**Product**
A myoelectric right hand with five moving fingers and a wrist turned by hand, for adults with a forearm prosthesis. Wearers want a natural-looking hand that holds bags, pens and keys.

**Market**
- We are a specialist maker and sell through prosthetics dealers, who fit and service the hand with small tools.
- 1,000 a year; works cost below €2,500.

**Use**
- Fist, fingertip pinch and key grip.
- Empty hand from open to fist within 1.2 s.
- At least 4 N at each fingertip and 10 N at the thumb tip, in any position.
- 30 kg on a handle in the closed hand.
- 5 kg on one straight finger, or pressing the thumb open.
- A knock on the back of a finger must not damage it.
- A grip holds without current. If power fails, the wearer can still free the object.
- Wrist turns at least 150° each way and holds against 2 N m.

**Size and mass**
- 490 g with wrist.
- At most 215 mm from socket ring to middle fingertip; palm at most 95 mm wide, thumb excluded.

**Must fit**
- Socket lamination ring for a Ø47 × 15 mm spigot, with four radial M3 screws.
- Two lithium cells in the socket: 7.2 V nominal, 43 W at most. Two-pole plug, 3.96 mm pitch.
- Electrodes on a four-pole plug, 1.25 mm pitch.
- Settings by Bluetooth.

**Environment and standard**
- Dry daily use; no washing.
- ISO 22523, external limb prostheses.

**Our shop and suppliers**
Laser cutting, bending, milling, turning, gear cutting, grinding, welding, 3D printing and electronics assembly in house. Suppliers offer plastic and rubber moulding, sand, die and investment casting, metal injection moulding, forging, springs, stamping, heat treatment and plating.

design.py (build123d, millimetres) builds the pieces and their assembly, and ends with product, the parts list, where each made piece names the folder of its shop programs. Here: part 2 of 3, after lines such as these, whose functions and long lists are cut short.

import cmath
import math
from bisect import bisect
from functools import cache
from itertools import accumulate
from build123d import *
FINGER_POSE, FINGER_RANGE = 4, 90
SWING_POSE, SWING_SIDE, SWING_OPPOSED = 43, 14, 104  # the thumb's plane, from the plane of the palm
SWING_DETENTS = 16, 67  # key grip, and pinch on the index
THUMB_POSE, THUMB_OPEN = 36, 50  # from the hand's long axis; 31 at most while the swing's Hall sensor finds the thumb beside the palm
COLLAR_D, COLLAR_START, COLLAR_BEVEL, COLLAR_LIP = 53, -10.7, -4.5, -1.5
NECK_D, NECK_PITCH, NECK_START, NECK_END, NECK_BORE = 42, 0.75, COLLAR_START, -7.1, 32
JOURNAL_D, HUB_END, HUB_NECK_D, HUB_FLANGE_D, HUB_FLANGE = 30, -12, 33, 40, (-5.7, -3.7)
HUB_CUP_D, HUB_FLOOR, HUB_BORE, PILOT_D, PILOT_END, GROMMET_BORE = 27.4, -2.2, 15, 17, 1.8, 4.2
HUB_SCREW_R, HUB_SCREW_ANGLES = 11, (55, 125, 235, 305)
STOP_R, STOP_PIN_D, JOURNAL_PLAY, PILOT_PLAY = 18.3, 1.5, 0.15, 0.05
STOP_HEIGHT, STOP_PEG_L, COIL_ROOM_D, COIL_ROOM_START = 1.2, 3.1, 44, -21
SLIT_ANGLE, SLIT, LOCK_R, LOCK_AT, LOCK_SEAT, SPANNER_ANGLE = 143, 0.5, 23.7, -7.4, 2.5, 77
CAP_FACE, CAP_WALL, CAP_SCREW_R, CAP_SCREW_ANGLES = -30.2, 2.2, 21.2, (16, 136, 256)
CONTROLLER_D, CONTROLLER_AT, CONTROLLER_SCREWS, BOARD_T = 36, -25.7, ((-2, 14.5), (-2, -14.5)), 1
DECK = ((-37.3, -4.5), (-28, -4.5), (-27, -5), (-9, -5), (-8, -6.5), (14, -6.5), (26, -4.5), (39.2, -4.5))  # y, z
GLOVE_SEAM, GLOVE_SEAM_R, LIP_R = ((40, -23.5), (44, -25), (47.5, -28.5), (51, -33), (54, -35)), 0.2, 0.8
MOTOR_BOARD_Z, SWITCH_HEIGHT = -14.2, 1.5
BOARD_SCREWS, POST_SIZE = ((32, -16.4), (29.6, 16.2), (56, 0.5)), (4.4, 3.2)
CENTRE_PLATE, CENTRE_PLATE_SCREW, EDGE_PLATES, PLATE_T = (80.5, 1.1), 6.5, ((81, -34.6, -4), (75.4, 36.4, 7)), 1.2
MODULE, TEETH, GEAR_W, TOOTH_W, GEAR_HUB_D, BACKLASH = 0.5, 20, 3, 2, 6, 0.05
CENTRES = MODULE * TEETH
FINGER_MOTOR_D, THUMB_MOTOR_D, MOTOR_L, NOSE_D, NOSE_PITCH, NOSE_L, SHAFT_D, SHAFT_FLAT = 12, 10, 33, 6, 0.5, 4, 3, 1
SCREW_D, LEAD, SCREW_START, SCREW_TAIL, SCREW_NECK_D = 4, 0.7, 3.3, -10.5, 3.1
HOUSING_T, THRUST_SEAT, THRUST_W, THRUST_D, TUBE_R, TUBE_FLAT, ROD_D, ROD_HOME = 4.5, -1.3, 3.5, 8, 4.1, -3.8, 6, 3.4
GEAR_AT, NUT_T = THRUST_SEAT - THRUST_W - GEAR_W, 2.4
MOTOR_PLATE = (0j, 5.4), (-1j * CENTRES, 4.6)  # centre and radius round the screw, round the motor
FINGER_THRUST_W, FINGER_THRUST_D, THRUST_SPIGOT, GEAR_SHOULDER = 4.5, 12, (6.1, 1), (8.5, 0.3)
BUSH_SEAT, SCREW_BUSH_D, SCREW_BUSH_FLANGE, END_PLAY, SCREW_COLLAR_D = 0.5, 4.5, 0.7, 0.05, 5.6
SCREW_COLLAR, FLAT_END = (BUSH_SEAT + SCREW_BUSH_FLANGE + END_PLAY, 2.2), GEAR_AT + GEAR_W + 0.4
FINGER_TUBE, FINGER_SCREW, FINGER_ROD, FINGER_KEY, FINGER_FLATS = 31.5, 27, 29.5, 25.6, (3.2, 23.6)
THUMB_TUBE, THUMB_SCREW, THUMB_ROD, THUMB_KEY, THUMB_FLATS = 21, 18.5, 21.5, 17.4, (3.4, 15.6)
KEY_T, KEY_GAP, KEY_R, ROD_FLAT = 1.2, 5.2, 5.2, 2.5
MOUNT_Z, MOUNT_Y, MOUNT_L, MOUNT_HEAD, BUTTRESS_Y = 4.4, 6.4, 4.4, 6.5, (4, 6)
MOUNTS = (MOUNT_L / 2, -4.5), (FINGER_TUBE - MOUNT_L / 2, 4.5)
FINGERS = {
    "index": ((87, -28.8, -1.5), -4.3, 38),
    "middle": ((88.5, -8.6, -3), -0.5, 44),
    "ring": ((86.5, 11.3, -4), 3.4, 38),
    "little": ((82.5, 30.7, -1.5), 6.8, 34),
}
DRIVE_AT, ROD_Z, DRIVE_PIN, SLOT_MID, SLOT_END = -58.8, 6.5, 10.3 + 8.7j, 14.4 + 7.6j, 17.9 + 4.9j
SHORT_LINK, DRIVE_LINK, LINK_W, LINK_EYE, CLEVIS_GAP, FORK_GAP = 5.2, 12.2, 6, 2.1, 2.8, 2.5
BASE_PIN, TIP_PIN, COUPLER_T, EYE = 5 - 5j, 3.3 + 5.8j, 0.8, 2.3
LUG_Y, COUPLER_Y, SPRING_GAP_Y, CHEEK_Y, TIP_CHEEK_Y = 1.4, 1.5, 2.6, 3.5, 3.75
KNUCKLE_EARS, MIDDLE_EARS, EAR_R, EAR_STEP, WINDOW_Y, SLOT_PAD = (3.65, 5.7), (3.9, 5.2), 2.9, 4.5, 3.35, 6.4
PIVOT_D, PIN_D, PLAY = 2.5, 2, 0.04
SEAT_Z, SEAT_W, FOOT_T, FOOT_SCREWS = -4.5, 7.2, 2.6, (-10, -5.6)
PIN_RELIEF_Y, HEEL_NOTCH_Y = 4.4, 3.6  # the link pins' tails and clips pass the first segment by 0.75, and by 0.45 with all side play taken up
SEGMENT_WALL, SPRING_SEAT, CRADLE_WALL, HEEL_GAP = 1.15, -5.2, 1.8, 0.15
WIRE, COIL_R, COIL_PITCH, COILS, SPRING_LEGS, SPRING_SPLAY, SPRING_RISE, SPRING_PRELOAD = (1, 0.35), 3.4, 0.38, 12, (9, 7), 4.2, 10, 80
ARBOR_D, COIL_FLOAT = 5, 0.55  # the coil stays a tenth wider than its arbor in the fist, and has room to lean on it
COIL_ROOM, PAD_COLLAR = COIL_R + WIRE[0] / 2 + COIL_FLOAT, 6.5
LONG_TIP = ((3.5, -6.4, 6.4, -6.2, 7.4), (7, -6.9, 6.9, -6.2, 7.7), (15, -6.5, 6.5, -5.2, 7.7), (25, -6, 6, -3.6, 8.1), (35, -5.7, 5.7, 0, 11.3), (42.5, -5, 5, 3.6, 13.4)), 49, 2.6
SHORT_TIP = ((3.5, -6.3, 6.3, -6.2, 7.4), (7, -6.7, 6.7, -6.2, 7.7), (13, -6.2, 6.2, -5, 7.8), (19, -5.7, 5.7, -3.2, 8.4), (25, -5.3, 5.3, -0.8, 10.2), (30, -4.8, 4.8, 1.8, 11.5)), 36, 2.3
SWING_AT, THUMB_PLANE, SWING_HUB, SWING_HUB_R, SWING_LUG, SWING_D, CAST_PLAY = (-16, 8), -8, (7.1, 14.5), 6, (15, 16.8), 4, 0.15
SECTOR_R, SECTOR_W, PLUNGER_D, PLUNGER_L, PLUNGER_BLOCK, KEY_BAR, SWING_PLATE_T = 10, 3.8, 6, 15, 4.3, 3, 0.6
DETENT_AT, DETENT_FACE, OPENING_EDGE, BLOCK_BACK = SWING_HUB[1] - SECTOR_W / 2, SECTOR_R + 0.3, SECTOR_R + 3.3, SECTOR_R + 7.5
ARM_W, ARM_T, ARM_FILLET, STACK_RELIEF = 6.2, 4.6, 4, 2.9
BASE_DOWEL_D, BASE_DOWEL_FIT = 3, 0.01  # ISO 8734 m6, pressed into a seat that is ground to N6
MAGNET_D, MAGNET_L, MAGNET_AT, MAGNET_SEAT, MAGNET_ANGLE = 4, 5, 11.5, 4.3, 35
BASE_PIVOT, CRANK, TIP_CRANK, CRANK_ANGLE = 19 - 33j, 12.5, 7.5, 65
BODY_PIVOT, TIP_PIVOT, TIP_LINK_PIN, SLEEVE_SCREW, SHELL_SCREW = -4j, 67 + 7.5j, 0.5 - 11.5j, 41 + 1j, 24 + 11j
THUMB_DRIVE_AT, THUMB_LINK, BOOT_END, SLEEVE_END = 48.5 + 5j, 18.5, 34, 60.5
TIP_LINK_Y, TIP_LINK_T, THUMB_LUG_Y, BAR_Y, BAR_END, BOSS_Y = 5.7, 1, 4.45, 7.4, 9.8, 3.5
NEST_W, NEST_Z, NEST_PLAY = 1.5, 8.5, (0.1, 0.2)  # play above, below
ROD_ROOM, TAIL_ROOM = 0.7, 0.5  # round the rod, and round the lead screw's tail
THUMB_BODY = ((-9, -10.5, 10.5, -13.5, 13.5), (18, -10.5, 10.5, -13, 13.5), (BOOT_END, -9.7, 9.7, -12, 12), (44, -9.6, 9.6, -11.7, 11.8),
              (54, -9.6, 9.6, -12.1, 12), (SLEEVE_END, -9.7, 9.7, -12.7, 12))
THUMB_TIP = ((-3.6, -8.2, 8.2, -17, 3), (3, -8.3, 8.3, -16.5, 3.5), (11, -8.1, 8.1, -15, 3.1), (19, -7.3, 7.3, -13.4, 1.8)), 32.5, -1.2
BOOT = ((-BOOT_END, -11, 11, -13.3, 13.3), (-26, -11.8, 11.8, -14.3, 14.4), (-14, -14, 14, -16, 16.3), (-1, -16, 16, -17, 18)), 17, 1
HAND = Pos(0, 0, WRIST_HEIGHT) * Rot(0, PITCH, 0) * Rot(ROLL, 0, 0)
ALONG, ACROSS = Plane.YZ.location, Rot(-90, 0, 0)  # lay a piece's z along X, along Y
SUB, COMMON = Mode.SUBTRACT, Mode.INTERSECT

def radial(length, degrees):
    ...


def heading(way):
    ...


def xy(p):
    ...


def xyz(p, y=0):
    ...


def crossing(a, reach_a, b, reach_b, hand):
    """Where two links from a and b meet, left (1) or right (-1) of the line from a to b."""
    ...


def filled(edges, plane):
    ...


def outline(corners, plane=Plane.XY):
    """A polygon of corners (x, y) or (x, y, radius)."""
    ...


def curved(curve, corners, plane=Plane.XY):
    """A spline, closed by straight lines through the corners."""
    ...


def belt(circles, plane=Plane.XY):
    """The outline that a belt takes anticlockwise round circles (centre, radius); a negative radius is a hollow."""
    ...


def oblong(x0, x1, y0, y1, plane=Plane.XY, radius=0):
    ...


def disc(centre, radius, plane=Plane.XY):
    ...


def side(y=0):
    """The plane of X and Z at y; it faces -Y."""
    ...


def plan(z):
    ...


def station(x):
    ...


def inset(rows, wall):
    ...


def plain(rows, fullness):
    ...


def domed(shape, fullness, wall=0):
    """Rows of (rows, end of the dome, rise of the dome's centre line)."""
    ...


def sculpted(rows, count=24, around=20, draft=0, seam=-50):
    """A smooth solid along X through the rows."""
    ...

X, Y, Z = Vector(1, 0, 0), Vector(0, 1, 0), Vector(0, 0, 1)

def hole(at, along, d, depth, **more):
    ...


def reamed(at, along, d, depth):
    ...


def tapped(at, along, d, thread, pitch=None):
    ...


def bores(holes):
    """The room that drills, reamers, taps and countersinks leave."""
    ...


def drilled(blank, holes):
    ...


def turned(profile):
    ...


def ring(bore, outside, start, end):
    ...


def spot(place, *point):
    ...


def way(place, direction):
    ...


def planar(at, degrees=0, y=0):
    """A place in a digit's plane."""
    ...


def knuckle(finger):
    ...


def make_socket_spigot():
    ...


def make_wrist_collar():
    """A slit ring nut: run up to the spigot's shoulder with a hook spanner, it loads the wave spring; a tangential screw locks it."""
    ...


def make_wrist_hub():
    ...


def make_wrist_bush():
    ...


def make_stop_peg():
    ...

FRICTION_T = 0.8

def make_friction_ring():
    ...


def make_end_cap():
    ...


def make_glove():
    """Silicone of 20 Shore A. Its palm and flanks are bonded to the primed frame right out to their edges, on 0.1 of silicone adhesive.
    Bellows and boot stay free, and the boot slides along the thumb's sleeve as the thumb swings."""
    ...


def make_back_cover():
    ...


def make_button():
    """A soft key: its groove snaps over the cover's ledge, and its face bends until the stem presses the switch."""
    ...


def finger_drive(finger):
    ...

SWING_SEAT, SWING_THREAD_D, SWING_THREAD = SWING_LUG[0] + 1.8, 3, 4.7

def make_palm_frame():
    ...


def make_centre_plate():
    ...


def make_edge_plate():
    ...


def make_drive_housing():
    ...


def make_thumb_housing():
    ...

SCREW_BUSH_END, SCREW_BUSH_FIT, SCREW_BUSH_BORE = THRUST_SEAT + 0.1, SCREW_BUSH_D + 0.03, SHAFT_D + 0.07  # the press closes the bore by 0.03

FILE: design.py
def make_screw_bush():
    bore, r, flange, face = SCREW_BUSH_BORE / 2, SCREW_BUSH_FIT / 2, SCREW_COLLAR_D / 2, BUSH_SEAT + SCREW_BUSH_FLANGE
    return turned([(bore, SCREW_BUSH_END), (r - 0.2, SCREW_BUSH_END), (r, SCREW_BUSH_END + 0.3), (r, BUSH_SEAT), (flange, BUSH_SEAT), (flange, face), (bore, face)])


def rod_key_outline():
    with BuildSketch() as sketch:
        Circle(KEY_R)
        add(disc((0, 0), TUBE_R + 0.05) & oblong(-KEY_GAP / 2, KEY_GAP / 2, -KEY_R, KEY_R), mode=SUB)
        add(oblong(-KEY_R, KEY_R, -KEY_R - 1, -2.8), mode=SUB)
    return sketch.sketch.face()


def make_rod_key():
    with BuildPart() as part:
        extrude(rod_key_outline(), KEY_T, dir=Z)
    return part.part


def lead_screw(end):
    r, journal, collar, neck = SCREW_D / 2, SHAFT_D / 2, SCREW_COLLAR_D / 2, SCREW_NECK_D / 2
    with BuildPart() as part:
        revolve(outline([
            (0, SCREW_TAIL), (journal - 0.35, SCREW_TAIL), (journal, SCREW_TAIL + 0.35), (journal, SCREW_COLLAR[0]), (collar, SCREW_COLLAR[0]),
            (collar, SCREW_COLLAR[1]), (neck, SCREW_COLLAR[1]), (neck, SCREW_START), (r, SCREW_START), (r, end - 0.5), (r - 0.5, end), (0, end),
        ], Plane.XZ), Axis.Z)
        extrude(oblong(SHAFT_FLAT, 3, -3, 3, plan(FLAT_END)), -8, mode=SUB)
    return part.part


def make_lead_screw():
    return lead_screw(FINGER_SCREW)


def make_thumb_lead_screw():
    return lead_screw(THUMB_SCREW)


CLEVIS_DEPTH, CLEVIS_R, SLIP_HOLE, PRESS_HOLE = 2.7, 2.9, PIN_D + 0.03, PIN_D - 0.01
CLEVIS_NOSE, TONGUE_NOSE = (CLEVIS_R, 0.2), (2.3, 1.2)  # length beyond the pin, chamfer


def rod_thread(screw):
    return tapped((0, 0, 0), Z, SCREW_D, screw - ROD_HOME + 0.5) | {"depth": screw - ROD_HOME + 2.7}


def rod_blank(pin, screw, flats, nose, bevel):
    r, end = (ROD_D - 0.06) / 2, pin + nose
    with BuildPart() as part:
        revolve(outline([(0, 0), (r - 0.3, 0), (r, 0.3), (r, end - bevel), (r - bevel, end), (0, end)], Plane.XZ), Axis.Z)
        add(bores([rod_thread(screw)]), mode=SUB)
        for x in (ROD_FLAT, -ROD_FLAT - 1):
            extrude(oblong(x, x + 1, -3, 3, plan(flats[0])), flats[1] - flats[0], mode=SUB)
    return part.part


def make_push_rod():
    """The lead screw's nut, with a clevis for the short link. Its cheeks are rounded about the pin; 930 N shear them with 80 MPa and stretch them with 170."""
    with BuildPart() as part:
        add(rod_blank(FINGER_ROD, FINGER_SCREW, FINGER_FLATS, *CLEVIS_NOSE))
        with BuildSketch(station(0)):
            add(oblong(-4, 4, FINGER_ROD, FINGER_ROD + 4))
            add(disc((0, FINGER_ROD), CLEVIS_R), mode=SUB)
        extrude(amount=4, both=True, mode=SUB)
        extrude(oblong(-CLEVIS_GAP / 2, CLEVIS_GAP / 2, -4, 4, plan(FINGER_ROD - CLEVIS_DEPTH)), 8, mode=SUB)
        extrude(disc((0, FINGER_ROD), SLIP_HOLE / 2, station(0)), 4, both=True, mode=SUB)
    return part.part


def make_thumb_rod():
    with BuildPart() as part:
        add(rod_blank(THUMB_ROD, THUMB_SCREW, THUMB_FLATS, *TONGUE_NOSE))
        for x in (LUG_Y, -LUG_Y - 3):
            extrude(oblong(x, x + 3, -4, 4, plan(THUMB_ROD - CLEVIS_DEPTH)), 8, mode=SUB)
        extrude(disc((0, THUMB_ROD), PIN_D / 2, station(0)), 4, both=True, mode=SUB)
    return part.part


def gear_outline():
    """Involute teeth of 20 degrees."""
    pitch, edges = CENTRES / 2, []
    base, root, tip = pitch * math.cos(math.radians(20)), pitch - 1.25 * MODULE, pitch + MODULE

    def half(r):
        roll = [math.tan(a) - a for a in (math.radians(20), math.acos(base / max(r, base)))]
        return math.degrees((math.pi * MODULE / 2 - BACKLASH) / 2 / pitch + roll[0] - roll[1])

    for k in range(TEETH):
        a, step = 360 * k / TEETH, 360 / TEETH
        up, down = ([xy(radial(r, a + s * half(r))) for r in (root, base, pitch, tip)] for s in (-1, 1))
        edges += [Edge.make_line(*up[:2]), Edge.make_three_point_arc(*up[1:]), Edge.make_line(up[3], down[3]), Edge.make_three_point_arc(*down[:0:-1]),
                  Edge.make_line(down[1], down[0]), Edge.make_line(down[0], xy(radial(root, a + step - half(root))))]
    return filled(edges, Plane.XY)


def spur_gear(shoulder=None):
    with BuildPart() as part:
        extrude(gear_outline(), TOOTH_W)
        extrude(disc((0, 0), (GEAR_HUB_D - PLAY) / 2), GEAR_W)
        if shoulder:
            extrude(disc((0, 0), shoulder[0] / 2, plan(TOOTH_W)), shoulder[1])
        with BuildSketch():
            Circle((SHAFT_D + PLAY) / 2)
            with Locations((SHAFT_FLAT + PLAY / 2 + 1, 0)):
                Rectangle(2, 4, mode=SUB)
        extrude(amount=GEAR_W, mode=SUB)
    return part.part


def make_screw_gear():
    return spur_gear(GEAR_SHOULDER)


def make_motor_pinion():
    return spur_gear()


# ---------------------------------------------------------------- Fingers
QUENCH_PLAY = 0.07
BASE_HOLES = [reamed((0, CHEEK_Y, 0), -Y, PIVOT_D + QUENCH_PLAY, 9), reamed(xyz(BASE_PIN, LUG_Y), -Y, PIN_D + QUENCH_PLAY, 5),
              *(hole((x, 0, SEAT_Z + FOOT_T), -Z, 2.2, 4, countersink=3.9) for x in FOOT_SCREWS)]


def base_casting():
    with BuildPart() as part:
        heel = FOOT_SCREWS[0] - CHEEK_Y
        extrude(outline([(0, -CHEEK_Y), (0, CHEEK_Y), (heel, CHEEK_Y, CHEEK_Y), (heel, -CHEEK_Y, CHEEK_Y)], plan(SEAT_Z)), FOOT_T)
        extrude(outline([(2.2, SEAT_Z), (2.2, 2.3, 2.2), (-2.3, 2.3, 2.2), (-2.3, SEAT_Z + FOOT_T, 0.8), (-3.3, SEAT_Z + FOOT_T), (-3.3, SEAT_Z)], side()), CHEEK_Y, both=True)
        extrude(belt([(0.6 - 1.9j, 1.8), (BASE_PIN, EYE)], side()), LUG_Y, both=True)
        extrude(oblong(-4, 2.2, SEAT_Z - 3, SEAT_Z, side()), CHEEK_Y, both=True, mode=SUB)
    return part.part


def make_knuckle_base():
    return drilled(base_casting(), BASE_HOLES)


def segment_body(length, wall=0):
    """Waisted outside; the inside only narrows toward the tip, so that one core draws."""
    rows = [(1, -8.4, 8.4, -10.2, 12.6), (10, -7.3, 7.3, -9.3, 12.4), (20, -6.4, 6.4, -8, 10.8), (length - 5, -6.25, 6.25, -6.9, 8.6)]
    rows = inset([(*r, 3.4, 2.7, -1.5, 0) for r in rows], wall)
    if wall:
        rows = [(0.5, *rows[0][1:]), *rows[1:-1], (length - 4, -5, 5, *rows[-1][3:])]
    else:
        rows.insert(-1, (length - 8.5, -6.65, 6.65, -7.4, 9.3, *rows[-1][5:]))
    return sculpted(rows, 10 if wall else 16, 24, draft=3, seam=-70)


def segment_ears(length):
    """Two side bars from pivot to pivot, thicker at the knuckle."""
    (inner, outer), (gap, slim), step = KNUCKLE_EARS, MIDDLE_EARS, length - EAR_STEP
    bar = [(-4, inner), (step, inner), (step, gap), (length + 4, gap), (length + 4, slim), (18, slim), (18, outer), (-4, outer)]
    with BuildPart() as part:
        for hand in (1, -1):
            extrude(outline([(x, hand * y) for x, y in bar]), EAR_R + 1, both=True)
        extrude(belt([(0j, EAR_R), (length + 0j, EAR_R)], side()), outer + 1, both=True, mode=COMMON)
    return part.part


def segment_room(length):
    """The inside of a first segment with its two notches, less the side ribs, the pads round the slots and the spring's seat."""
    with BuildPart() as part:
        add(segment_body(length, SEGMENT_WALL))
        for hand in (1, -1):
            extrude(oblong(3.6, length, hand * KNUCKLE_EARS[0], hand * 12, plan(EAR_R - 0.3)), -14, mode=SUB)
            extrude(oblong(3.6, length, hand * WINDOW_Y, hand * 12, plan(SLOT_PAD)), 8, mode=SUB)
        extrude(oblong(length - 12, length, -3, 3, plan(SPRING_SEAT)), -5, mode=SUB)
        extrude(oblong(-4, 20, -WINDOW_Y, WINDOW_Y, plan(5), 1.2), 10)
        extrude(oblong(-4, 6, -HEEL_NOTCH_Y, HEEL_NOTCH_Y, plan(-5), 0.8), -8)
        extrude(oblong(-4, BASE_PIN.real + 1.7, BASE_PIN.imag - 2.8, BASE_PIN.imag + 1.7, side(), 1.5), PIN_RELIEF_Y, both=True)
    return part.part


def tip_pin_relief(length):
    """Room between the side bars for the tip's link pin in the fist."""
    return Solid.extrude(oblong(length - 8.2, length - 3.6, 0.6, 30, side(-PIN_RELIEF_Y), 2), Y * 2 * PIN_RELIEF_Y)


def back_window():
    return Solid.extrude(oblong(11, 19, -2.9, 2.9, plan(-5), 0.8), Z * -9)


def segment_rim(plane):
    """What is cut off the shell toward the knuckle; the heel that is left stops the open finger on the frame."""
    heel = CRADLE_WALL + HEEL_GAP
    return outline([(-2, -14), (heel, -14), (heel, -8.5), (3.6, -1, 8), (7.6, 9), (8.8, 14), (-2, 14)], plane)


def segment_outside(length):
    with BuildPart() as part:
        add(segment_body(length))
        extrude(segment_rim(side()), 12, both=True, mode=SUB)
        scoop = length - 14.5 + max(0, 38 - length) * 0.6
        extrude(outline([(scoop - 2.5, 14), (scoop + 3, 6.3, 12), (length - 4.5, EAR_R), (length, EAR_R), (length, 14)], side()), 12, both=True, mode=SUB)
    return part.part


def segment_casting(length):
    with BuildPart() as part:
        add(segment_outside(length))
        add(segment_room(length), mode=SUB)
        add(back_window(), mode=SUB)
        add(segment_ears(length))
        add(tip_pin_relief(length), mode=SUB)
        # The drive pin's slots let a knock fold the finger until its tip lies in the palm, without moving the drive
        with BuildSketch(side()):
            SlotArc(Edge.make_three_point_arc(*map(xy, (DRIVE_PIN + 0.08, SLOT_MID, SLOT_END))), PIN_D + 0.2)
        extrude(amount=12, both=True, mode=SUB)
    return part.part


def segment_holes(length):
    return [reamed((x, y, 0), -Y, PIVOT_D, 2 * y + 1.8) for x, y in ((0, KNUCKLE_EARS[1]), (length, MIDDLE_EARS[1]))]


def first_segment(finger):
    length = FINGERS[finger][2]
    return drilled(segment_casting(length), segment_holes(length))


def make_first_segment():
    return first_segment("index")


def make_long_first_segment():
    return first_segment("middle")


def make_short_first_segment():
    return first_segment("little")


def tip_seam(shape, lift=0):
    """The line between metal back and pad, seen from the side."""
    rows, end, rise = shape
    return [(x, z + lift) for x, z in ((0, -3.2), *((r[0], r[3] + 2.9) for r in rows[1:]), (end + 1.5, (rows[-1][3] + rows[-1][4]) / 2 + rise + 0.6))]


def tip_metal_zone(shape):
    """Back, keel and root block: all of the fingertip that isn't pad."""
    end = shape[1]
    with BuildPart() as part:
        extrude(curved(tip_seam(shape), [(end + 1.5, -12), (0, -12)], side()), 10, both=True)
        keel = tip_seam(shape, 3.2)[:-1]
        extrude(curved(keel, [(keel[-1][0], -10), (0, -10)], side()), 1, both=True)
        extrude(outline([(0, -8), (13, -8), (13, -2), (7.5, 2.8, 2), (0, 2.8)], side()), TIP_CHEEK_Y, both=True)
        # The pad's root is a collar that goes all round
        extrude(oblong(-12, 12, -14, 14, station(PAD_COLLAR)), -10, mode=SUB)
        extrude(tip_root(0), 7.5)
        extrude(tip_lever(), LUG_Y, both=True)
    return part.part


def tip_root(x):
    return outline([(-5, -4.8, 3), (5, -4.8, 3), (5, 5.9, 4.9), (-5, 5.9, 4.9)], station(x))


def tip_lever():
    return belt([(TIP_PIN, EYE), (5.5 + 1j, 2), (13 + 0.5j, 1.5), (8.5 + 4j, 2)], side())


def tip_skin(shape):
    with BuildPart() as part:
        add(sculpted(domed(shape, 2.4), 34, 16, seam=-90))
        extrude(outline([(0, -10), (4.2, -10), (4.2, 3, 4), (13, 9.5), (0, 12)], side()), 10, both=True, mode=SUB)
    return part.part


def tip_gap():
    return Solid.extrude(outline([(-6, -4.2), (COIL_ROOM, -4.2), (COIL_ROOM, COIL_ROOM, COIL_ROOM - 0.1), (-6, COIL_ROOM)], side(-SPRING_GAP_Y)), Y * 2 * SPRING_GAP_Y)


def tip_casting(shape):
    with BuildPart() as part:
        add(tip_skin(shape))
        add(tip_metal_zone(shape), mode=COMMON)
        extrude(outline([(6, -4), (6, 2.8), (-2.8, 2.8, 2.8), (-2.8, -2.8, 2.8), (1.5, -2.8), (3.5, -4)], side()), TIP_CHEEK_Y, both=True)
        extrude(tip_lever(), LUG_Y, both=True)
        add(tip_gap(), mode=SUB)
    return part.part


COIL_TURN = 360 * COILS - SPRING_SPLAY + SPRING_RISE
FIRST_LEG, TIP_LEG = (Vector(xy(radial(1, -a))) for a in (SPRING_SPLAY, SPRING_RISE))
COIL_LENGTH = COIL_PITCH * COIL_TURN / 360
TIP_HOLES = [reamed((0, TIP_CHEEK_Y, 0), -Y, PIVOT_D, 9.5), reamed(xyz(TIP_PIN, LUG_Y), -Y, PIN_D, 5),
             hole(xyz(radial(COIL_R, SPRING_RISE - 90), COIL_LENGTH / 2), xyz(radial(1, SPRING_RISE)), 1.15, SPRING_LEGS[1] + 1)]


def finger_pad(shape):
    with BuildPart() as part:
        add(tip_skin(shape))
        fillet([edge for edge in part.edges().filter_by(GeomType.BSPLINE) if edge.bounding_box().max.X < 2 * PAD_COLLAR], LIP_R)
        add(tip_metal_zone(shape), mode=SUB)
    return part.part


def make_tip_segment():
    return drilled(tip_casting(LONG_TIP), TIP_HOLES)


def make_short_tip_segment():
    return drilled(tip_casting(SHORT_TIP), TIP_HOLES)


def make_finger_pad():
    return finger_pad(LONG_TIP)


def make_short_finger_pad():
    return finger_pad(SHORT_TIP)


def spring_coil():
    return Rot(0, 0, 90 - SPRING_SPLAY) * Edge.make_helix(COIL_PITCH, COIL_LENGTH, COIL_R, center=(0, 0, -COIL_LENGTH / 2), lefthand=True)


def make_finger_spring():
    """Torsion spring of flat wire, coiled on edge about z: one leg lies on the first segment, the other sticks in the tip."""
    coil, (deep, wide), arcs = spring_coil(), (size / 2 for size in WIRE), 2 * COILS
    with BuildPart() as part:
        sections = [Plane(coil @ end, x_dir=(coil % end).cross(Z), z_dir=coil % end) * oblong(-deep, deep, -wide, wide) for end in (0, 1)]
        sweep(sections[0], Wire([coil.trim(k / arcs, (k + 1) / arcs) for k in range(arcs)]), is_frenet=True)
        extrude(sections[0], SPRING_LEGS[0], dir=-FIRST_LEG)
        extrude(sections[1], SPRING_LEGS[1], dir=TIP_LEG)
    return part.part


def link_outline(length, knees, half=1.4):
    """A flat link with two eyes; the knees take it round its neighbours."""
    eyes = [0j, length + 0j]
    with BuildSketch() as sketch:
        add(outline([(0, -half), *((k.real, k.imag - half, 6) for k in knees), (length, -half), (length, half), *((k.real, k.imag + half, 6) for k in knees[::-1]), (0, half)]))
        with Locations(*map(xy, eyes)):
            Circle(EYE - 0.1)
        fillet([v for v in sketch.vertices() if 0 < v.X < length and any(abs(abs(complex(v.X, v.Y) - e) - EYE + 0.1) < 1e-3 for e in eyes)], 1)
    return sketch.sketch.face()


def flat_link(length, knees, thickness, far_hole=PIN_D):
    with BuildPart() as part:
        extrude(link_outline(length, knees), thickness, dir=Z)
        for x, d in ((0, PIN_D), (length, far_hole)):
            extrude(disc((x, 0), d / 2), thickness, mode=SUB)
    return part.part


def coupler_sizes(finger):
    length = round(abs(FINGERS[finger][2] + TIP_PIN - BASE_PIN), 1)
    return length, (6 - 0.9j, length - 4.5 + 1.6j), COUPLER_T


def make_coupling_link():
    return flat_link(*coupler_sizes("index"))


def make_long_coupling_link():
    return flat_link(*coupler_sizes("middle"))


def make_short_coupling_link():
    return flat_link(*coupler_sizes("little"))


# Both dowels of the drive link are pressed in. The one in the clevis slides in, so that a finger can be changed;
# its set screw stands square to the pull
SET_SCREW_FACE, SET_SCREW_L, LINK_NOSE, LINK_CHAMFER = 2.7, 2, 2.5, 0.8
SHORT_LINK_HOLES = [*(reamed((x, CLEVIS_GAP / 2, 0), -Y, PIN_D + QUENCH_PLAY, 5) for x in (0, SHORT_LINK)), tapped((0, 0, SET_SCREW_FACE), -Z, 1.6, 2.6) | {"depth": 3.6}]
# The first half of the front eye guides the slot dowel, and the second half grips it
DRIVE_LINK_HOLES = [*(reamed((x, LINK_W / 2, 0), -Y, PRESS_HOLE, 8) for x in (0, DRIVE_LINK)), reamed((DRIVE_LINK, LINK_W / 2, 0), -Y, SLIP_HOLE, LINK_W / 2 + 1) | {"countersink": 2.4}]


def rod_link_blank():
    """Its square heel meets the floor of the clevis at 26 degrees, so that the chain can only buckle toward the knuckle."""
    with BuildPart() as part:
        extrude(belt([(1 + 0j, LINK_EYE), (SHORT_LINK + 0j, LINK_EYE)], side()), FORK_GAP / 2 - 0.1, both=True)
        extrude(outline([(2.6, -LINK_EYE), (2.6, -0.5), (0.9, LINK_EYE), (0.9, SET_SCREW_FACE), (-1.2, SET_SCREW_FACE), (-LINK_EYE, 1.85), (-LINK_EYE, -LINK_EYE, LINK_EYE)], side()),
                CLEVIS_GAP / 2 - 0.1, both=True)
        extrude(outline([(0, 0), (2.8, LINK_EYE), (1.4, SET_SCREW_FACE), (0, SET_SCREW_FACE)], side()), FORK_GAP / 2 - 0.1, both=True)
    return part.part


def make_rod_link():
    return drilled(rod_link_blank(), SHORT_LINK_HOLES)


def drive_link_blank():
    """Its chamfered back passes the round hole in the knuckle wall."""
    y, top = LINK_W / 2, LINK_EYE
    nose = DRIVE_LINK + LINK_NOSE
    with BuildPart() as part:
        extrude(belt([(0j, LINK_EYE), (DRIVE_LINK / 2 - 6.4j, -6), (DRIVE_LINK + 0j, LINK_EYE)], side()), y, both=True)
        extrude(outline([(DRIVE_LINK, top), (DRIVE_LINK, -top), (nose, -top, 1.8), (nose, top, 1.2)], side()), y, both=True)
        extrude(oblong(-5, 4.8, -FORK_GAP / 2, FORK_GAP / 2, radius=0.8), 3, both=True, mode=SUB)
        for hand in (1, -1):
            extrude(outline([(hand * (y - LINK_CHAMFER - 1), top + 1), (hand * (y + 1), top + 1), (hand * (y + 1), top - LINK_CHAMFER - 1)], station(-5)), 25, mode=SUB)
    return part.part


def make_drive_link():
    return drilled(drive_link_blank(), DRIVE_LINK_HOLES)


def finger_linkage(finger, bend):
    """Places in the finger's plane at this angle of the knuckle."""
    middle, pin = radial(FINGERS[finger][2], bend), DRIVE_PIN * radial(1, bend)
    lever = crossing(BASE_PIN, coupler_sizes(finger)[0], middle, abs(TIP_PIN), 1)
    clevis = complex(pin.real - math.sqrt((SHORT_LINK + DRIVE_LINK) ** 2 - (pin.imag - ROD_Z) ** 2), ROD_Z)
    return {"middle": middle, "pin": pin, "lever": lever, "clevis": clevis, "tip": heading((lever - middle) / TIP_PIN),
            "coupler": heading(lever - BASE_PIN), "link": heading(pin - clevis)}


# ---------------------------------------------------------------- Thumb
CRANK_PIN, TIP_CRANK_PIN = (BASE_PIVOT + radial(r, CRANK_ANGLE) for r in (CRANK, TIP_CRANK))


def on_body(point, opening):
    """A point of the bracket, seen from the thumb's body."""
    return BODY_PIVOT + (point - BASE_PIVOT) * radial(1, opening)


TIP_LINK = round(abs(TIP_PIVOT + TIP_LINK_PIN - on_body(TIP_CRANK_PIN, THUMB_OPEN)), 1)
TIP_LINK_SIZES, THUMB_LINK_SIZES = (TIP_LINK, (37 - 4j,), TIP_LINK_T, PIVOT_D), (THUMB_LINK, (), COUPLER_T)


def thumb_linkage(opening):
    crank, anchor, rod_z = on_body(CRANK_PIN, opening), on_body(TIP_CRANK_PIN, opening), THUMB_DRIVE_AT.imag
    lever = crossing(anchor, TIP_LINK, TIP_PIVOT, abs(TIP_LINK_PIN), -1)
    eye = complex(crank.real + math.sqrt(THUMB_LINK**2 - (crank.imag - rod_z) ** 2), rod_z)
    return {"crank": crank, "anchor": anchor, "lever": lever, "eye": eye, "tip": heading((lever - TIP_PIVOT) / TIP_LINK_PIN),
            "coupler": heading(lever - anchor), "link": heading(eye - crank)}


def swung(degrees):
    return Pos(0, *SWING_AT) * Rot(-90 - degrees, 0, 0)


THUMB_BODY_PLACE = swung(SWING_POSE) * planar(BASE_PIVOT, -THUMB_POSE, THUMB_PLANE) * planar(-BODY_PIVOT)
MAGNET_PLACE = Rot(MAGNET_ANGLE, 0, 0) * Pos(MAGNET_AT, MAGNET_SEAT, 0) * ACROSS
BRACKET_HOLES = [
    reamed((SWING_HUB[0], 0, 0), X, SWING_D, 10.5),
    reamed(xyz(BASE_PIVOT, THUMB_PLANE - BOSS_Y + CAST_PLAY), Y, BASE_DOWEL_D, 9),
    reamed(xyz(TIP_CRANK_PIN, THUMB_PLANE - TIP_LINK_Y + 0.1), Y, PIN_D + QUENCH_PLAY, 13),
    reamed(xyz(CRANK_PIN, THUMB_PLANE - LUG_Y), Y, PIN_D + QUENCH_PLAY, 5),
    # Dimples for the ball plunger, at the key grip and at the pinch on the index
    *(hole(spot(Rot(90 + a, 0, 0), DETENT_AT, SECTOR_R, 0), way(Rot(90 + a, 0, 0), -Y), 2.5, 1.6) for a in SWING_DETENTS),
    hole(spot(MAGNET_PLACE, 0, 0, 2), way(MAGNET_PLACE, -Z), MAGNET_D + 0.1, 3.15),
]


def swing_sector():
    """The detent's track, between two teeth that meet the plunger's block at the ends of the swing."""
    ends = [[complex(y, hand * z) * radial(1, 90 + swing) for y, z in ((math.sqrt(SECTOR_R**2 - PLUNGER_BLOCK**2), PLUNGER_BLOCK), (SECTOR_R + 2.3, PLUNGER_BLOCK),
                                                                      (SECTOR_R + 2.3, PLUNGER_BLOCK + 2), (7, PLUNGER_BLOCK + 2))]
            for hand, swing in ((-1, SWING_SIDE), (1, SWING_OPPOSED))]
    path = [*ends[1], 0j, *ends[0][::-1]]
    track = Edge.make_three_point_arc(xy(path[-1]), xy(radial(SECTOR_R, 90 + (SWING_SIDE + SWING_OPPOSED) / 2)), xy(path[0]))
    return filled([track, *(Edge.make_line(xy(a), xy(b)) for a, b in zip(path, path[1:]))], station(SWING_HUB[1]))

def bracket_casting():
    """A cranked arm, thick from the hub to the base pivot, since a side push on the thumb twists it; only the crank's lug is thin."""
    start, end = SWING_HUB
    back, outer = end - ARM_W, THUMB_PLANE - LUG_Y
    with BuildPart() as part:
        extrude(outline([(-3.4, 2.1), (outer, -9.5, 6), (outer, -40), (outer + ARM_T, -40), (outer + ARM_T, -15, 10), (3.4, -2.1)], station(0)), 30)
        extrude(belt([(back + ARM_W / 2 + 0j, ARM_W / 2), (back + 2 - 13j, 2), (BASE_PIVOT, 3.2), (CRANK_PIN, EYE), (end + ARM_FILLET - 10j, -ARM_FILLET)], side()), 12, both=True, mode=COMMON)
        extrude(outline([(19, -10), xy(TIP_CRANK_PIN), (30, TIP_CRANK_PIN.imag - 8), (30, -10)], side(THUMB_PLANE + LUG_Y)), -10, mode=SUB)
        extrude(disc((0, 0), SWING_HUB_R, station(start)), end - start)
        extrude(swing_sector(), -SECTOR_W)
        extrude(disc(xy(BASE_PIVOT), 3, side(THUMB_PLANE)), BOSS_Y - CAST_PLAY, both=True)
        extrude(disc(xy(TIP_CRANK_PIN), 2.1, side(THUMB_PLANE)), TIP_LINK_Y - 0.1, both=True)
    return part.part


def make_thumb_bracket():
    return drilled(bracket_casting(), BRACKET_HOLES)


def thumb_body(wall=0):
    rows = inset(plain(THUMB_BODY, 2.35), wall)
    return sculpted([(rows[0][0] - wall, *rows[0][1:]), *rows[1:-1], (SLEEVE_END + wall, *rows[-1][1:])], 16, 20, seam=180)


def thumb_room():
    """The inside of the shell on +Y, less its bosses, ribs and end wall."""
    (drive, axis), z = xy(THUMB_DRIVE_AT), SLEEVE_SCREW.imag
    with BuildPart() as part:
        add(thumb_body(SEGMENT_WALL))
        extrude(disc(xy(BODY_PIVOT), 3.1, side(BOSS_Y)), -10, mode=SUB)
        extrude(outline([(-12, BAR_Y), (12, BAR_Y), (24, BAR_Y + 2), (24, 14), (-12, 14)]), 15, both=True, mode=SUB)
        extrude(oblong(SHELL_SCREW.real - 2.8, SHELL_SCREW.real + 2.8, SHELL_SCREW.imag - 2.8, 18, side(-1), 2.7), -14, mode=SUB)
        extrude(disc((0, axis), ROD_D / 2 + ROD_ROOM, station(SHELL_SCREW.real)), 3, both=True)
        extrude(oblong(drive - BAR_END - 1.6, drive + HOUSING_T + 1.6, z - 2, z + 2.2, side(BAR_Y)), -5, mode=SUB)
        for x in (drive - BAR_END - 1.6, drive + HOUSING_T + 0.1):
            extrude(oblong(x, x + 1.5, z - 2, z + 2.2, side(BAR_Y - 1.4)), -5, mode=SUB)
        with BuildSketch(station(drive + HOUSING_T)):
            add([oblong(-10, 10, NEST_Z, 15), oblong(-10, 10, -15, -NEST_Z)])
            add(belt([(centre + 1j * axis, r + play) for (centre, r), play in zip(MOTOR_PLATE, NEST_PLAY)]), mode=SUB)
        extrude(amount=-NEST_W, mode=SUB)
        extrude(oblong(SLEEVE_END - 1.3, SLEEVE_END + 3, -15, 15, side(-12)), -24, mode=SUB)
        extrude(disc((0, axis), SHAFT_D / 2 + TAIL_ROOM, station(drive - SCREW_TAIL)), TAIL_ROOM)
    return part.part


def link_window():
    return Solid.extrude(oblong(-2, TIP_LINK_Y + TIP_LINK_T + 0.25, -6.3, 0.2, station(SLEEVE_END - 2), 0.4), X * 3)


def shell_screw_pocket():
    x, z = xy(SHELL_SCREW)
    return Solid.extrude(oblong(x - 1.7, x + 1.7, z - 1.7, 18, side(-2.5), 1.6), Y * -14)


def thumb_shell_blank():
    with BuildPart() as part:
        add(thumb_body())
        fillet(part.faces().sort_by(Axis.X)[-1].edges(), 0.7)
        extrude(outline([(6, -16), (70, -16), (70, 16), (17, 16), (11, -0.2, 5), (-4.2, -0.2, 3.5), (-4.2, -8, 3.5), (3, -9.5, 3)], side()), -14, mode=COMMON)
        extrude(outline([(SLEEVE_END - 1, TIP_PIVOT.imag - 3), (TIP_PIVOT.real + 2.8, TIP_PIVOT.imag - 2.8, 2.7), (TIP_PIVOT.real + 2.8, TIP_PIVOT.imag + 2.8, 2.7), (SLEEVE_END - 1, TIP_PIVOT.imag + 3)], side()), -THUMB_LUG_Y)
    return part.part


@cache
def thumb_shell_casting(hand):
    with BuildPart() as part:
        add(thumb_shell_blank())
        add(thumb_room(), mode=SUB)
        add(link_window(), mode=SUB)
        if hand < 0:
            mirror(about=Plane.XZ, mode=Mode.REPLACE)
            add(shell_screw_pocket(), mode=SUB)
    return part.part


SLEEVE_Y = 9.6


def thumb_shell_holes(hand):
    return [reamed(xyz(BODY_PIVOT, hand * BOSS_Y), Y * hand, BASE_DOWEL_D + 0.03, 9.5), tapped(xyz(TIP_PIVOT, hand * THUMB_LUG_Y), Y * -hand, 2, 5.5),
            hole(xyz(SLEEVE_SCREW, hand * (SLEEVE_Y + 0.1)), Y * -hand, 2.2, 3.5, countersink=4.1),
            tapped(xyz(SHELL_SCREW), Y, 1.6, 8.5) if hand > 0 else hole(xyz(SHELL_SCREW), -Y, 1.8, 3.5)]


def make_front_thumb_shell():
    return drilled(thumb_shell_casting(-1), thumb_shell_holes(-1))


def make_rear_thumb_shell():
    return drilled(thumb_shell_casting(1), thumb_shell_holes(1))


THUMB_PAD_SEAM = (4.6, 6), (5.2, 0), (8.5, -5.4), (14, -6.9), (25, -7.4), (35, -8.6)


def thumb_pad_zone():
    with BuildPart() as part:
        extrude(curved(THUMB_PAD_SEAM, [(35, 6)], side()), 10, both=True)
        extrude(outline([(8.5, -3), (9.5, -12.4, 1.5), (24, -9.3, 1.5), (25, -3)], side()), 3.6, both=True)
    return part.part


def thumb_tip_skin():
    return sculpted(domed(THUMB_TIP, 2.8), 28, 20, seam=-90)


THUMB_TIP_HOLES = [reamed((0, TIP_LINK_Y + 0.05, 0), -Y, PIVOT_D, 13.5), tapped(xyz(TIP_LINK_PIN, TIP_LINK_Y - 0.1), -Y, 2, 12.2)]


def thumb_tip_slots():
    """Room for the shells' lug, and the slot in the back."""
    return [Solid.extrude(outline([(-8, -3.4), (3.3, -3.4, 2), (3.3, 8), (-8, 8)], side(-THUMB_LUG_Y - CAST_PLAY)), Y * 2 * (THUMB_LUG_Y + CAST_PLAY)),
            Solid.extrude(outline([(-8, -22), (5.8, -22), (5.8, -6, 2), (-8, -6)], side(-2)), Y * 4)]


def thumb_tip_casting():
    with BuildPart() as part:
        add(thumb_tip_skin())
        add(thumb_pad_zone(), mode=SUB)
        extrude(disc((0, 0), 2.7, side()), TIP_LINK_Y + 0.05, both=True)
        add(thumb_tip_slots(), mode=SUB)
        x, z = xy(TIP_LINK_PIN)
        for hand in (1, -1):
            extrude(outline([(-6, z - 3.4), (x + 3.1, z - 3, 2.5), (x + 3.1, z + 2.4, 2.5), (-6, z + 6.5)], side(hand * (TIP_LINK_Y - 0.1))), -hand * 5, mode=SUB)
            extrude(disc((0, 0), 2.35, side(hand * (TIP_LINK_Y + 0.05))), -hand * 5, mode=SUB)
    return part.part


def make_thumb_tip():
    return drilled(thumb_tip_casting(), THUMB_TIP_HOLES)


def make_thumb_pad():
    with BuildPart() as part:
        add(thumb_tip_skin())
        add(thumb_pad_zone(), mode=COMMON)
    return part.part


@cache
def boot_body(wall=0):
    rows = domed(BOOT, 2.2, wall)
    boot = sculpted([(rows[0][0] - wall, *rows[0][1:5], 2.35, 2.35, *rows[0][7:]), (*rows[1][:5], 2.35, 2.35, *rows[1][7:]), *rows[2:]], 28, 20, seam=70).rotate(Axis.Z, 180)
    return boot if wall else boot.fillet(LIP_R, boot.faces().sort_by(Axis.X)[-1].edges())


def make_thumb_drive_link():
    return flat_link(*THUMB_LINK_SIZES)


def make_thumb_tip_link():
    return flat_link(*TIP_LINK_SIZES)


def slotted(profile, width, depth):
    top = max(z for _, z in profile)
    with BuildPart() as part:
        revolve(outline(profile, Plane.XZ), Axis.Z)
        extrude(oblong(-5, 5, -width / 2, width / 2, plan(top)), -depth, mode=SUB)
    return part.part


def shoulder_screw(d, thread, relief, journal, length, head, height):
    """A profile from the tip to the head: thread with its relief, journal, head."""
    tip, neck, r, top = -length - thread, -length - SCREW_RELIEF, d / 2, head / 2
    return [(0, tip), (0.75 * r, tip), (r, tip + r / 4), (r, neck), (relief / 2, neck), (relief / 2, -length), (r, -length),
            (journal / 2, -length), (journal / 2, 0), (top, 0), (top, height - 0.3), (top - 0.3, height), (0, height)]


SHOULDER, SCREW_RELIEF, DISC_T, DISC_RISE, DISCS, PRELOAD_SHIM = 1.45, 1.1, 0.6, 0.14, 3, 0.2
SHAFT_SHOULDER = SWING_HUB[0] - SWING_PLATE_T - DISCS * (DISC_T + DISC_RISE) - PRELOAD_SHIM
PIVOT_SCREW = 2, 3.95, 1.5, PIVOT_D - PLAY, SHOULDER, 4.3, 1.3
SWING_SHAFT = SWING_THREAD_D, SWING_THREAD, 2.3, SWING_D - PLAY, round(SWING_SEAT - SHAFT_SHOULDER, 2), SWING_D + 2 - PLAY, 3.6
PIVOT_SCREW_SLOT, SWING_SHAFT_SLOT = (0.6, 0.6), (1, 1.2)


def make_pivot_screw():
    return slotted(shoulder_screw(*PIVOT_SCREW), *PIVOT_SCREW_SLOT)


def make_swing_shaft():
    """Tightened on its shoulder, it presses three disc springs in series by 0.78 of their 1.2, with 500 N.
    The hub's two dry bronze faces then hold 1 N m, and the detent 0.45 N m more.
    The shim under its head is chosen from 0.1 to 0.4 for that torque; each 0.1 changes it by a tenth."""
    return slotted(shoulder_screw(*SWING_SHAFT), *SWING_SHAFT_SLOT)


def swing_plate_outline():
    """A friction plate between disc springs and hub; its fork keeps it from turning."""
    with BuildSketch() as sketch:
        Circle(SWING_HUB_R + 0.2)
        add(oblong(0, OPENING_EDGE - 0.5, -3.6, 3.6, radius=0.6))
        add(oblong(DETENT_FACE - 0.4, OPENING_EDGE, -KEY_BAR / 2 - 0.1, KEY_BAR / 2 + 0.1), mode=SUB)
        Circle(SWING_D / 2 + 0.1, mode=SUB)
    return sketch.sketch.face()


def make_swing_plate():
    with BuildPart() as part:
        extrude(swing_plate_outline(), SWING_PLATE_T, dir=Z)
    return part.part


# ---------------------------------------------------------------- Pins: hole, grip, groove and thickness of the DIN 6799 clip, tail
KNUCKLE_PIN, PIVOT_PIN = ((PIVOT_D, 2 * ears[1] + 0.1, 1.9, 0.5, 1) for ears in (KNUCKLE_EARS, MIDDLE_EARS))
LINK_PIN = PIN_D, 2 * (COUPLER_Y + COUPLER_T) + 0.1, 1.5, 0.4, 0.8
LONG_LINK_PIN = PIN_D, 2 * (TIP_LINK_Y + TIP_LINK_T) + 0.1, 1.5, 0.4, 0.9
PIN_HEAD = 0.7


def clevis_pin(d, grip, groove, clip, tail):
    r, head, end = (d - PLAY) / 2, d / 2 + 0.6, -grip - clip - 0.1 - tail
    return turned([(0, end), (r - 0.2, end), (r, end + 0.2), (r, end + tail), (groove / 2, end + tail), (groove / 2, -grip), (r, -grip), (r, 0),
                   (head, 0), (head, PIN_HEAD - 0.2), (head - 0.2, PIN_HEAD), (0, PIN_HEAD)])


def make_knuckle_pin():
    return clevis_pin(*KNUCKLE_PIN)


def make_pivot_pin():
    return clevis_pin(*PIVOT_PIN)


def make_link_pin():
    return clevis_pin(*LINK_PIN)


def make_long_link_pin():
    return clevis_pin(*LONG_LINK_PIN)


# ---------------------------------------------------------------- Boards
# The motor board lies parts down: its own y is the hand's -y
MOTOR_BOARD = [(13, -15, 2), (26, -29, 2), (53.5, -31.5, 1), (53.5, -20, 1), (58, -20, 1), (58, -5, 1), (75, -5, 1), (75, 3, 1), (58, 3, 1), (58, 31, 1), (26, 27.5, 2),
               (9.5, 19.6, 1), (9.5, 14.3, 1), (13, 14.3, 1)]
MOTOR_SOCKETS = {"index": (58, -25, 1), "middle": (58, -8.6, 1), "ring": (58, 10.6, 1), "little": (53.5, 25.5, 1), "thumb": (13, -8.6, -1)}  # edge, y, facing
# The controller lies with its parts and its antenna toward the plastic cap: its own y is the wrist's -y
POWER_PADS, SIGNAL_PADS, WRIST_PADS, WRIST_TIE = (-13.5, 2.9), (-14, -3), (-9, 9.5), (13.5, 0)
# Leads from pin 1 on: net, colour, amps (None: the motor's)
MOTOR_AMPS = 1, 1, 1, 1, 0.7
MOTOR_LEADS = (("{}_M1", "red", None), ("{}_M2", "white", None), ("+3V3", "blue", 0.01), ("{}_A", "green", 0.001), ("{}_B", "yellow", 0.001), ("GND", "black", 0.01))
WRIST_LEADS = (*[("VBAT", "red", 1.6)] * 3, *[("GND", "black", 1.6)] * 3, ("COMMAND", "yellow", 0.001), ("REPORT", "white", 0.001))
POWER_LEADS = (("BATTERY", "red", 4.8), ("GND", "black", 4.8))
SIGNAL_LEADS = tuple((net, "black", 0.01) for net in ("+3V3", "EMG1", "EMG2", "GND"))


def make_motor_board():
    with BuildPart() as part:
        extrude(outline(MOTOR_BOARD), BOARD_T)
        with Locations(*((x, -y, BOARD_T) for x, y in BOARD_SCREWS)):
            Hole(0.9)
    return part.part


def make_controller_board():
    with BuildPart() as part:
        extrude(disc((0, 0), CONTROLLER_D / 2), BOARD_T)
        with Locations(*((x, y, BOARD_T) for x, y in CONTROLLER_SCREWS)):
            Hole(0.8)
        with Locations((*WRIST_TIE, BOARD_T)), GridLocations(3.8, 0, 2, 1):
            Hole(1)
    return part.part


# ---------------------------------------------------------------- Bought parts
def screw(kind, d, length):
    """A "socket", "pan" or "countersunk" screw; the last two have a cross recess."""
    r, tip = d / 2, [(0, -length), (d * 0.38, -length), (d / 2, d * 0.12 - length)]
    wide = {1.4: 1.3, 1.6: 1.5, 2: 1.9, 2.5: 2.25}[d]
    head = {"socket": [(r, 0), (wide, 0), (wide, 0.9 * d), (wide - 0.1 * d, d), (0, d)],
            "pan": [(r, 0), (d, 0), (d, 0.35 * d), (0.6 * d, 0.8 * d), (0, 0.8 * d)],
            "countersunk": [(r, r - wide), (wide, 0), (0, 0)]}[kind]
    with BuildPart() as part:
        revolve(outline(tip + head, Plane.XZ), Axis.Z)
        top = head[-1][1]
        if kind == "socket":
            with BuildSketch(plan(top)):
                RegularPolygon(1 if d > 2 else 0.75, 6, major_radius=False)
            extrude(amount=-0.55 * d, mode=SUB)
        else:
            for plane in (Plane.XZ, Plane.YZ):
                extrude(outline([(-0.55 * d, top), (-0.15 * d, top - 0.5 * d), (0.15 * d, top - 0.5 * d), (0.55 * d, top)], plane), 0.12 * d, both=True, mode=SUB)
    return part.part


def dowel(d, length, chamfer=None):
    r, edge = d / 2, chamfer or d / 10
    return turned([(0, 0), (r - edge, 0), (r, edge), (r, length - edge), (r - edge, length), (0, length)])


def e_clip(groove, outside, thickness):
    with BuildPart() as part:
        with BuildSketch():
            Circle(outside / 2)
            Circle(groove / 2, mode=SUB)
            Rectangle(outside, 0.85 * groove, align=(Align.MIN, Align.CENTER), mode=SUB)
        extrude(amount=thickness)
    return part.part


def make_gear_nut():
    with BuildPart() as part:
        with BuildSketch():
            RegularPolygon(2.75, 6, major_radius=False)
            Circle(SHAFT_D / 2, mode=SUB)
        extrude(amount=NUT_T)
    return part.part


def thrust_bearing(bore, outside, width, washer):
    """The housing washer with the cage, seated on z = 0, and the shaft washer."""
    return ring(bore + 0.2, outside, washer - width, 0), ring(bore, outside - 0.2, -width, washer - width)


def gearmotor(d):
    """Threaded nose, planetary head, coreless motor and encoder cap."""
    r = d / 2
    return turned([(1.52, -NOSE_L), (NOSE_D / 2, -NOSE_L), (NOSE_D / 2, 0), (r, 0), (r, 11), (r - 0.2, 11.2), (r, 11.4), (r, MOTOR_L - 3), (r - 0.2, MOTOR_L - 3),
                   (r - 0.2, MOTOR_L), (0, MOTOR_L), (0, 1), (1.52, 1)])


def make_motor_shaft():
    with BuildPart() as part:
        extrude(disc((0, 0), SHAFT_D / 2, plan(GEAR_AT)), 1 - GEAR_AT)
        extrude(oblong(SHAFT_FLAT, 3, -3, 3, plan(GEAR_AT)), GEAR_W, mode=SUB)
    return part.part


def make_swing_washer():
    r, top = SWING_HUB_R, DISC_RISE + DISC_T
    return turned([(2.1, 0), (2.4, 0), (r - 0.3, DISC_RISE), (r, DISC_RISE), (r, top), (r - 0.3, top), (2.4, DISC_T), (2.1, DISC_T)])


def make_cable_grommet():
    r, end, bore = HUB_BORE / 2 + 0.1, PILOT_END, GROMMET_BORE / 2
    return turned([(bore, HUB_FLOOR - 1, 0.6), (8.4, HUB_FLOOR - 1), (8.4, HUB_FLOOR), (r, HUB_FLOOR), (r, end, 0.3), (5.5, end), (4, HUB_FLOOR + 2.2), (bore, HUB_FLOOR + 2.2, 0.6)])


def set_screw(d, length):
    with BuildPart() as part:
        revolve(outline([(0, -length), (d * 0.38, -length), (d / 2, d * 0.12 - length), (d / 2, 0), (0, 0)], Plane.XZ), Axis.Z)
        with BuildSketch():
            RegularPolygon(1.5 if d > 2 else 0.35, 6, major_radius=False)
        extrude(amount=-0.5 * d, mode=SUB)
    return part.part


def make_ball_plunger():
    """Between the dimples the sector holds the ball back by 0.8."""
    with BuildPart() as part:
        add(set_screw(PLUNGER_D, PLUNGER_L))
        with Locations((0, 0, 1.5 - PLUNGER_L)):
            Sphere(1.75)
    return part.part


def plug(poles, pitch, width, height, length):
    """A crimp housing: the wires enter at z = 0."""
    with BuildPart() as part:
        extrude(oblong(-width / 2, width / 2, -height / 2, height / 2, radius=0.3), length)
        extrude(outline([(height / 2 - 0.1, length * 0.2), (height * 0.72, length * 0.2), (height * 0.62, length), (height / 2 - 0.1, length)], station(0)), width * 0.22, both=True)
        with BuildSketch(plan(length)):
            with GridLocations(pitch, 0, poles, 1):
                Rectangle(pitch * 0.55, height * 0.45)
        extrude(amount=-length * 0.6, mode=SUB)
    return part.part


POWER_PLUG, SIGNAL_PLUG = (2, 3.96, 7.9, 6.5, 12.5), (4, 1.25, 6.3, 2.6, 4)
POWER_PLUG_PLACE = Plane((-38, -10, 16), z_dir=(-0.32, -0.5, 0.8), x_dir=(0.8, 0, 0.32)).location
SIGNAL_PLUG_PLACE = Plane((-48, 1.5, -12), z_dir=(-1, 0.15, 0), x_dir=(0.15, 1, 0)).location
POWER_WAY, SIGNAL_WAY = ((-35.5, -11, 5), (-36.5, -8.5, 10.5)), ((-33.5, -20, -3), (-34, -28, -3.5), (-40.5, -31.5, -5), (-49, -29, -6.5), (-55, -19, -8), (-52, -12.5, -9), (-45, -5.5, -11))
WRIST_COIL = (*((12, -40 - 55 * k, -22 + k) for k in range(8)), (10, -480, -12.5), (4.5, -530, -9))  # radius, angle, height

if __name__ == "__main__":
    def pin_at(place, point, pin):
        """A pin across a digit, its head on +Y."""
        return place * Pos(*xyz(point, pin[1] / 2)) * ACROSS

    def clip_on(place, pin):
        return place * Pos(0, 0, -pin[1] - pin[3])

    def dowel_at(place, point, length):
        return place * Pos(*xyz(point, -length / 2)) * ACROSS

    def link_pair(place, point, angle, gap, thickness):
        return [place * planar(point, angle, y) * Rot(90, 0, 0) for y in (gap + thickness, -gap)]

    FLIP, AXIAL = Rot(180, 0, 0), Rot(0, 90, 0)
    wrist, collar = HAND * ALONG, HAND * ALONG * Rot(0, 0, SLIT_ANGLE)
    bases = [HAND * knuckle(f) for f in FINGERS]
    poses = [finger_linkage(f, FINGER_POSE) for f in FINGERS]
    firsts = [base * planar(0j, FINGER_POSE) for base in bases]
    tips = [base * planar(p["middle"], p["tip"]) for base, p in zip(bases, poses)]
    links = [base * planar(p["clevis"], p["link"]) for base, p in zip(bases, poses)]
    couplers = [link_pair(base, BASE_PIN, p["coupler"], COUPLER_Y, COUPLER_T) for base, p in zip(bases, poses)]
    bracket, thumb, thumb_pose = HAND * swung(SWING_POSE), HAND * THUMB_BODY_PLACE, thumb_linkage(THUMB_POSE)
    thumb_tip = thumb * planar(TIP_PIVOT, thumb_pose["tip"])
    drives = [*(HAND * finger_drive(f) for f in FINGERS), thumb * planar(THUMB_DRIVE_AT) * Rot(0, 0, 180)]
    spindles = [drive * AXIAL for drive in drives]
    motors = [drive * Pos(0, 0, -CENTRES) * AXIAL * Rot(0, 0, 180 / TEETH) for drive in drives]
    knuckle_pins, pivot_pins = [pin_at(base, 0j, KNUCKLE_PIN) for base in bases], [pin_at(tip, 0j, PIVOT_PIN) for tip in tips]
    link_pins = [*(pin_at(base, BASE_PIN, LINK_PIN) for base in bases), *(pin_at(tip, TIP_PIN, LINK_PIN) * Rot(0, 0, 90) for tip in tips),
                 *(pin_at(thumb, thumb_pose[end], LINK_PIN) * Rot(0, 0, 90) for end in ("eye", "crank"))]
    anchor_pin = pin_at(thumb, thumb_pose["anchor"], LONG_LINK_PIN)
    pivot_screws = [thumb_tip * Pos(*xyz(point, hand * (y + SHOULDER))) * Rot(-90 * hand, 0, 0) * Rot(0, 0, 40)
                    for point, y in ((0j, THUMB_LUG_Y), (TIP_LINK_PIN, TIP_LINK_Y - 0.1)) for hand in (1, -1)]
    edge_plates = [HAND * Pos(x, y, DECK[0][1]) * Rot(0, 0, fan) for x, y, fan in EDGE_PLATES]
    centre_plate, swing = HAND * Pos(*CENTRE_PLATE, DECK[4][1]), HAND * Pos(SHAFT_SHOULDER, *SWING_AT) * ALONG

    housing, lead, rod, gear, pinion = make_drive_housing(), make_lead_screw(), make_push_rod(), make_screw_gear(), make_motor_pinion()
    motor, shaft, nut, edge_plate, pivot_screw = gearmotor(FINGER_MOTOR_D), make_motor_shaft(), make_gear_nut(), make_edge_plate(), make_pivot_screw()
    screw_bush, knuckle_pin, link_screw, spring_arbor = make_screw_bush(), make_knuckle_pin(), set_screw(1.6, SET_SCREW_L), ring(2.7, ARBOR_D, -2.5, 2.5)
    thrust_seat, thrust_washer = thrust_bearing(GEAR_HUB_D, FINGER_THRUST_D, FINGER_THRUST_W, 1.3)
    thumb_thrust_seat, thumb_thrust_washer = thrust_bearing(SHAFT_D, THRUST_D, THRUST_W, 1.1)
    knuckle_base, first, tip_segment, pad, spring = make_knuckle_base(), make_first_segment(), make_tip_segment(), make_finger_pad(), make_finger_spring()
    coupler, rod_link, drive_link, pivot_pin, link_pin = make_coupling_link(), make_rod_link(), make_drive_link(), make_pivot_pin(), make_link_pin()
    long_coupler, short_coupler, thumb_link, tip_link = make_long_coupling_link(), make_short_coupling_link(), make_thumb_drive_link(), make_thumb_tip_link()
    rod_key, link_dowel, slot_dowel, swing_washer = make_rod_key(), dowel(PIN_D, LINK_W), dowel(PIN_D, 12), make_swing_washer()
    pivot_clip, link_clip = e_clip(1.9, 4.5, 0.5), e_clip(1.5, 4, 0.4)
    hub_screw, board_screw = screw("socket", 2.5, 6), screw("pan", 1.6, 4)
    cap_screw, plate_screw, short_screw = screw("countersunk", 1.6, 5), screw("countersunk", 1.6, 4), screw("countersunk", 2, 5)
    foot_screw, controller_screw = screw("countersunk", 2, 6), screw("pan", 1.4, 4)

    assembly = Compound(children=[
        wrist * make_socket_spigot(),  # Socket spigot-1
        collar * make_wrist_collar(),  # Wrist collar-1
        collar * Pos(LOCK_R, LOCK_SEAT, LOCK_AT) * ACROSS * screw("socket", 2, 8),  # Lock screw-1
        wrist * make_wrist_hub(),  # Wrist hub-1
        wrist * make_wrist_bush(),  # Wrist bush-1
        wrist * make_cable_grommet(),  # Cable grommet-1
        wrist * Pos(0, 0, HUB_FLANGE[1]) * make_friction_ring(),  # Friction ring-1
        wrist * ring(34, HUB_FLANGE_D, HUB_FLANGE[1] + FRICTION_T, COLLAR_LIP),  # Wave spring-1
        wrist * Pos(0, -STOP_R, NECK_END + STOP_HEIGHT - 5) * dowel(STOP_PIN_D, 5),  # Stop pin-1
        wrist * Pos(0, STOP_R, HUB_FLANGE[0] - STOP_HEIGHT) * make_stop_peg(),  # Stop peg-1
        *[wrist * Pos(*xy(radial(HUB_SCREW_R, a)), HUB_FLOOR) * FLIP * hub_screw for a in HUB_SCREW_ANGLES],  # Hub screw
        wrist * make_end_cap(),  # End cap-1
        *[wrist * Pos(*xy(radial(CAP_SCREW_R, a)), CAP_FACE + 0.04) * FLIP * cap_screw for a in CAP_SCREW_ANGLES],  # Cap screw
        wrist * Pos(0, 0, CONTROLLER_AT + BOARD_T) * FLIP * make_controller_board(),  # Controller board-1
        *[wrist * Pos(*at, CONTROLLER_AT + BOARD_T) * controller_screw for at in CONTROLLER_SCREWS],  # Controller screw
        HAND * POWER_PLUG_PLACE * plug(*POWER_PLUG),  # Power plug-1
        HAND * SIGNAL_PLUG_PLACE * plug(*SIGNAL_PLUG),  # Signal plug-1
        HAND * make_palm_frame(),  # Palm frame-1
        HAND * make_back_cover(),  # Back cover-1
        HAND * make_button(),  # Button-1
        HAND * make_glove(),  # Glove-1
        HAND * Pos(0, 0, MOTOR_BOARD_Z) * FLIP * make_motor_board(),  # Motor board-1
        *[HAND * Pos(*at, MOTOR_BOARD_Z - BOARD_T) * FLIP * board_screw for at in BOARD_SCREWS],  # Board screw
        centre_plate * make_centre_plate(),  # Centre plate-1
        centre_plate * Pos(0, 0, PLATE_T) * short_screw,  # Centre screw-1
        centre_plate * Pos(CENTRE_PLATE_SCREW, 0, PLATE_T - 0.04) * screw("countersunk", 1.6, 12),  # Front cover screw-1
        *[place * edge_plate for place in edge_plates],  # Edge plate
        *[place * Pos(0, 0, PLATE_T - 0.04) * plate_screw for place in edge_plates],  # Plate screw
        *[drive * housing for drive in drives[:4]],  # Drive housing
        drives[4] * make_thumb_housing(),  # Thumb housing-1
        *[drive * Pos(*at, MOUNT_HEAD - 0.04) * foot_screw for drive in drives[:4] for at in MOUNTS],  # Drive screw
        *[place * motor for place in motors[:4]],  # Gearmotor
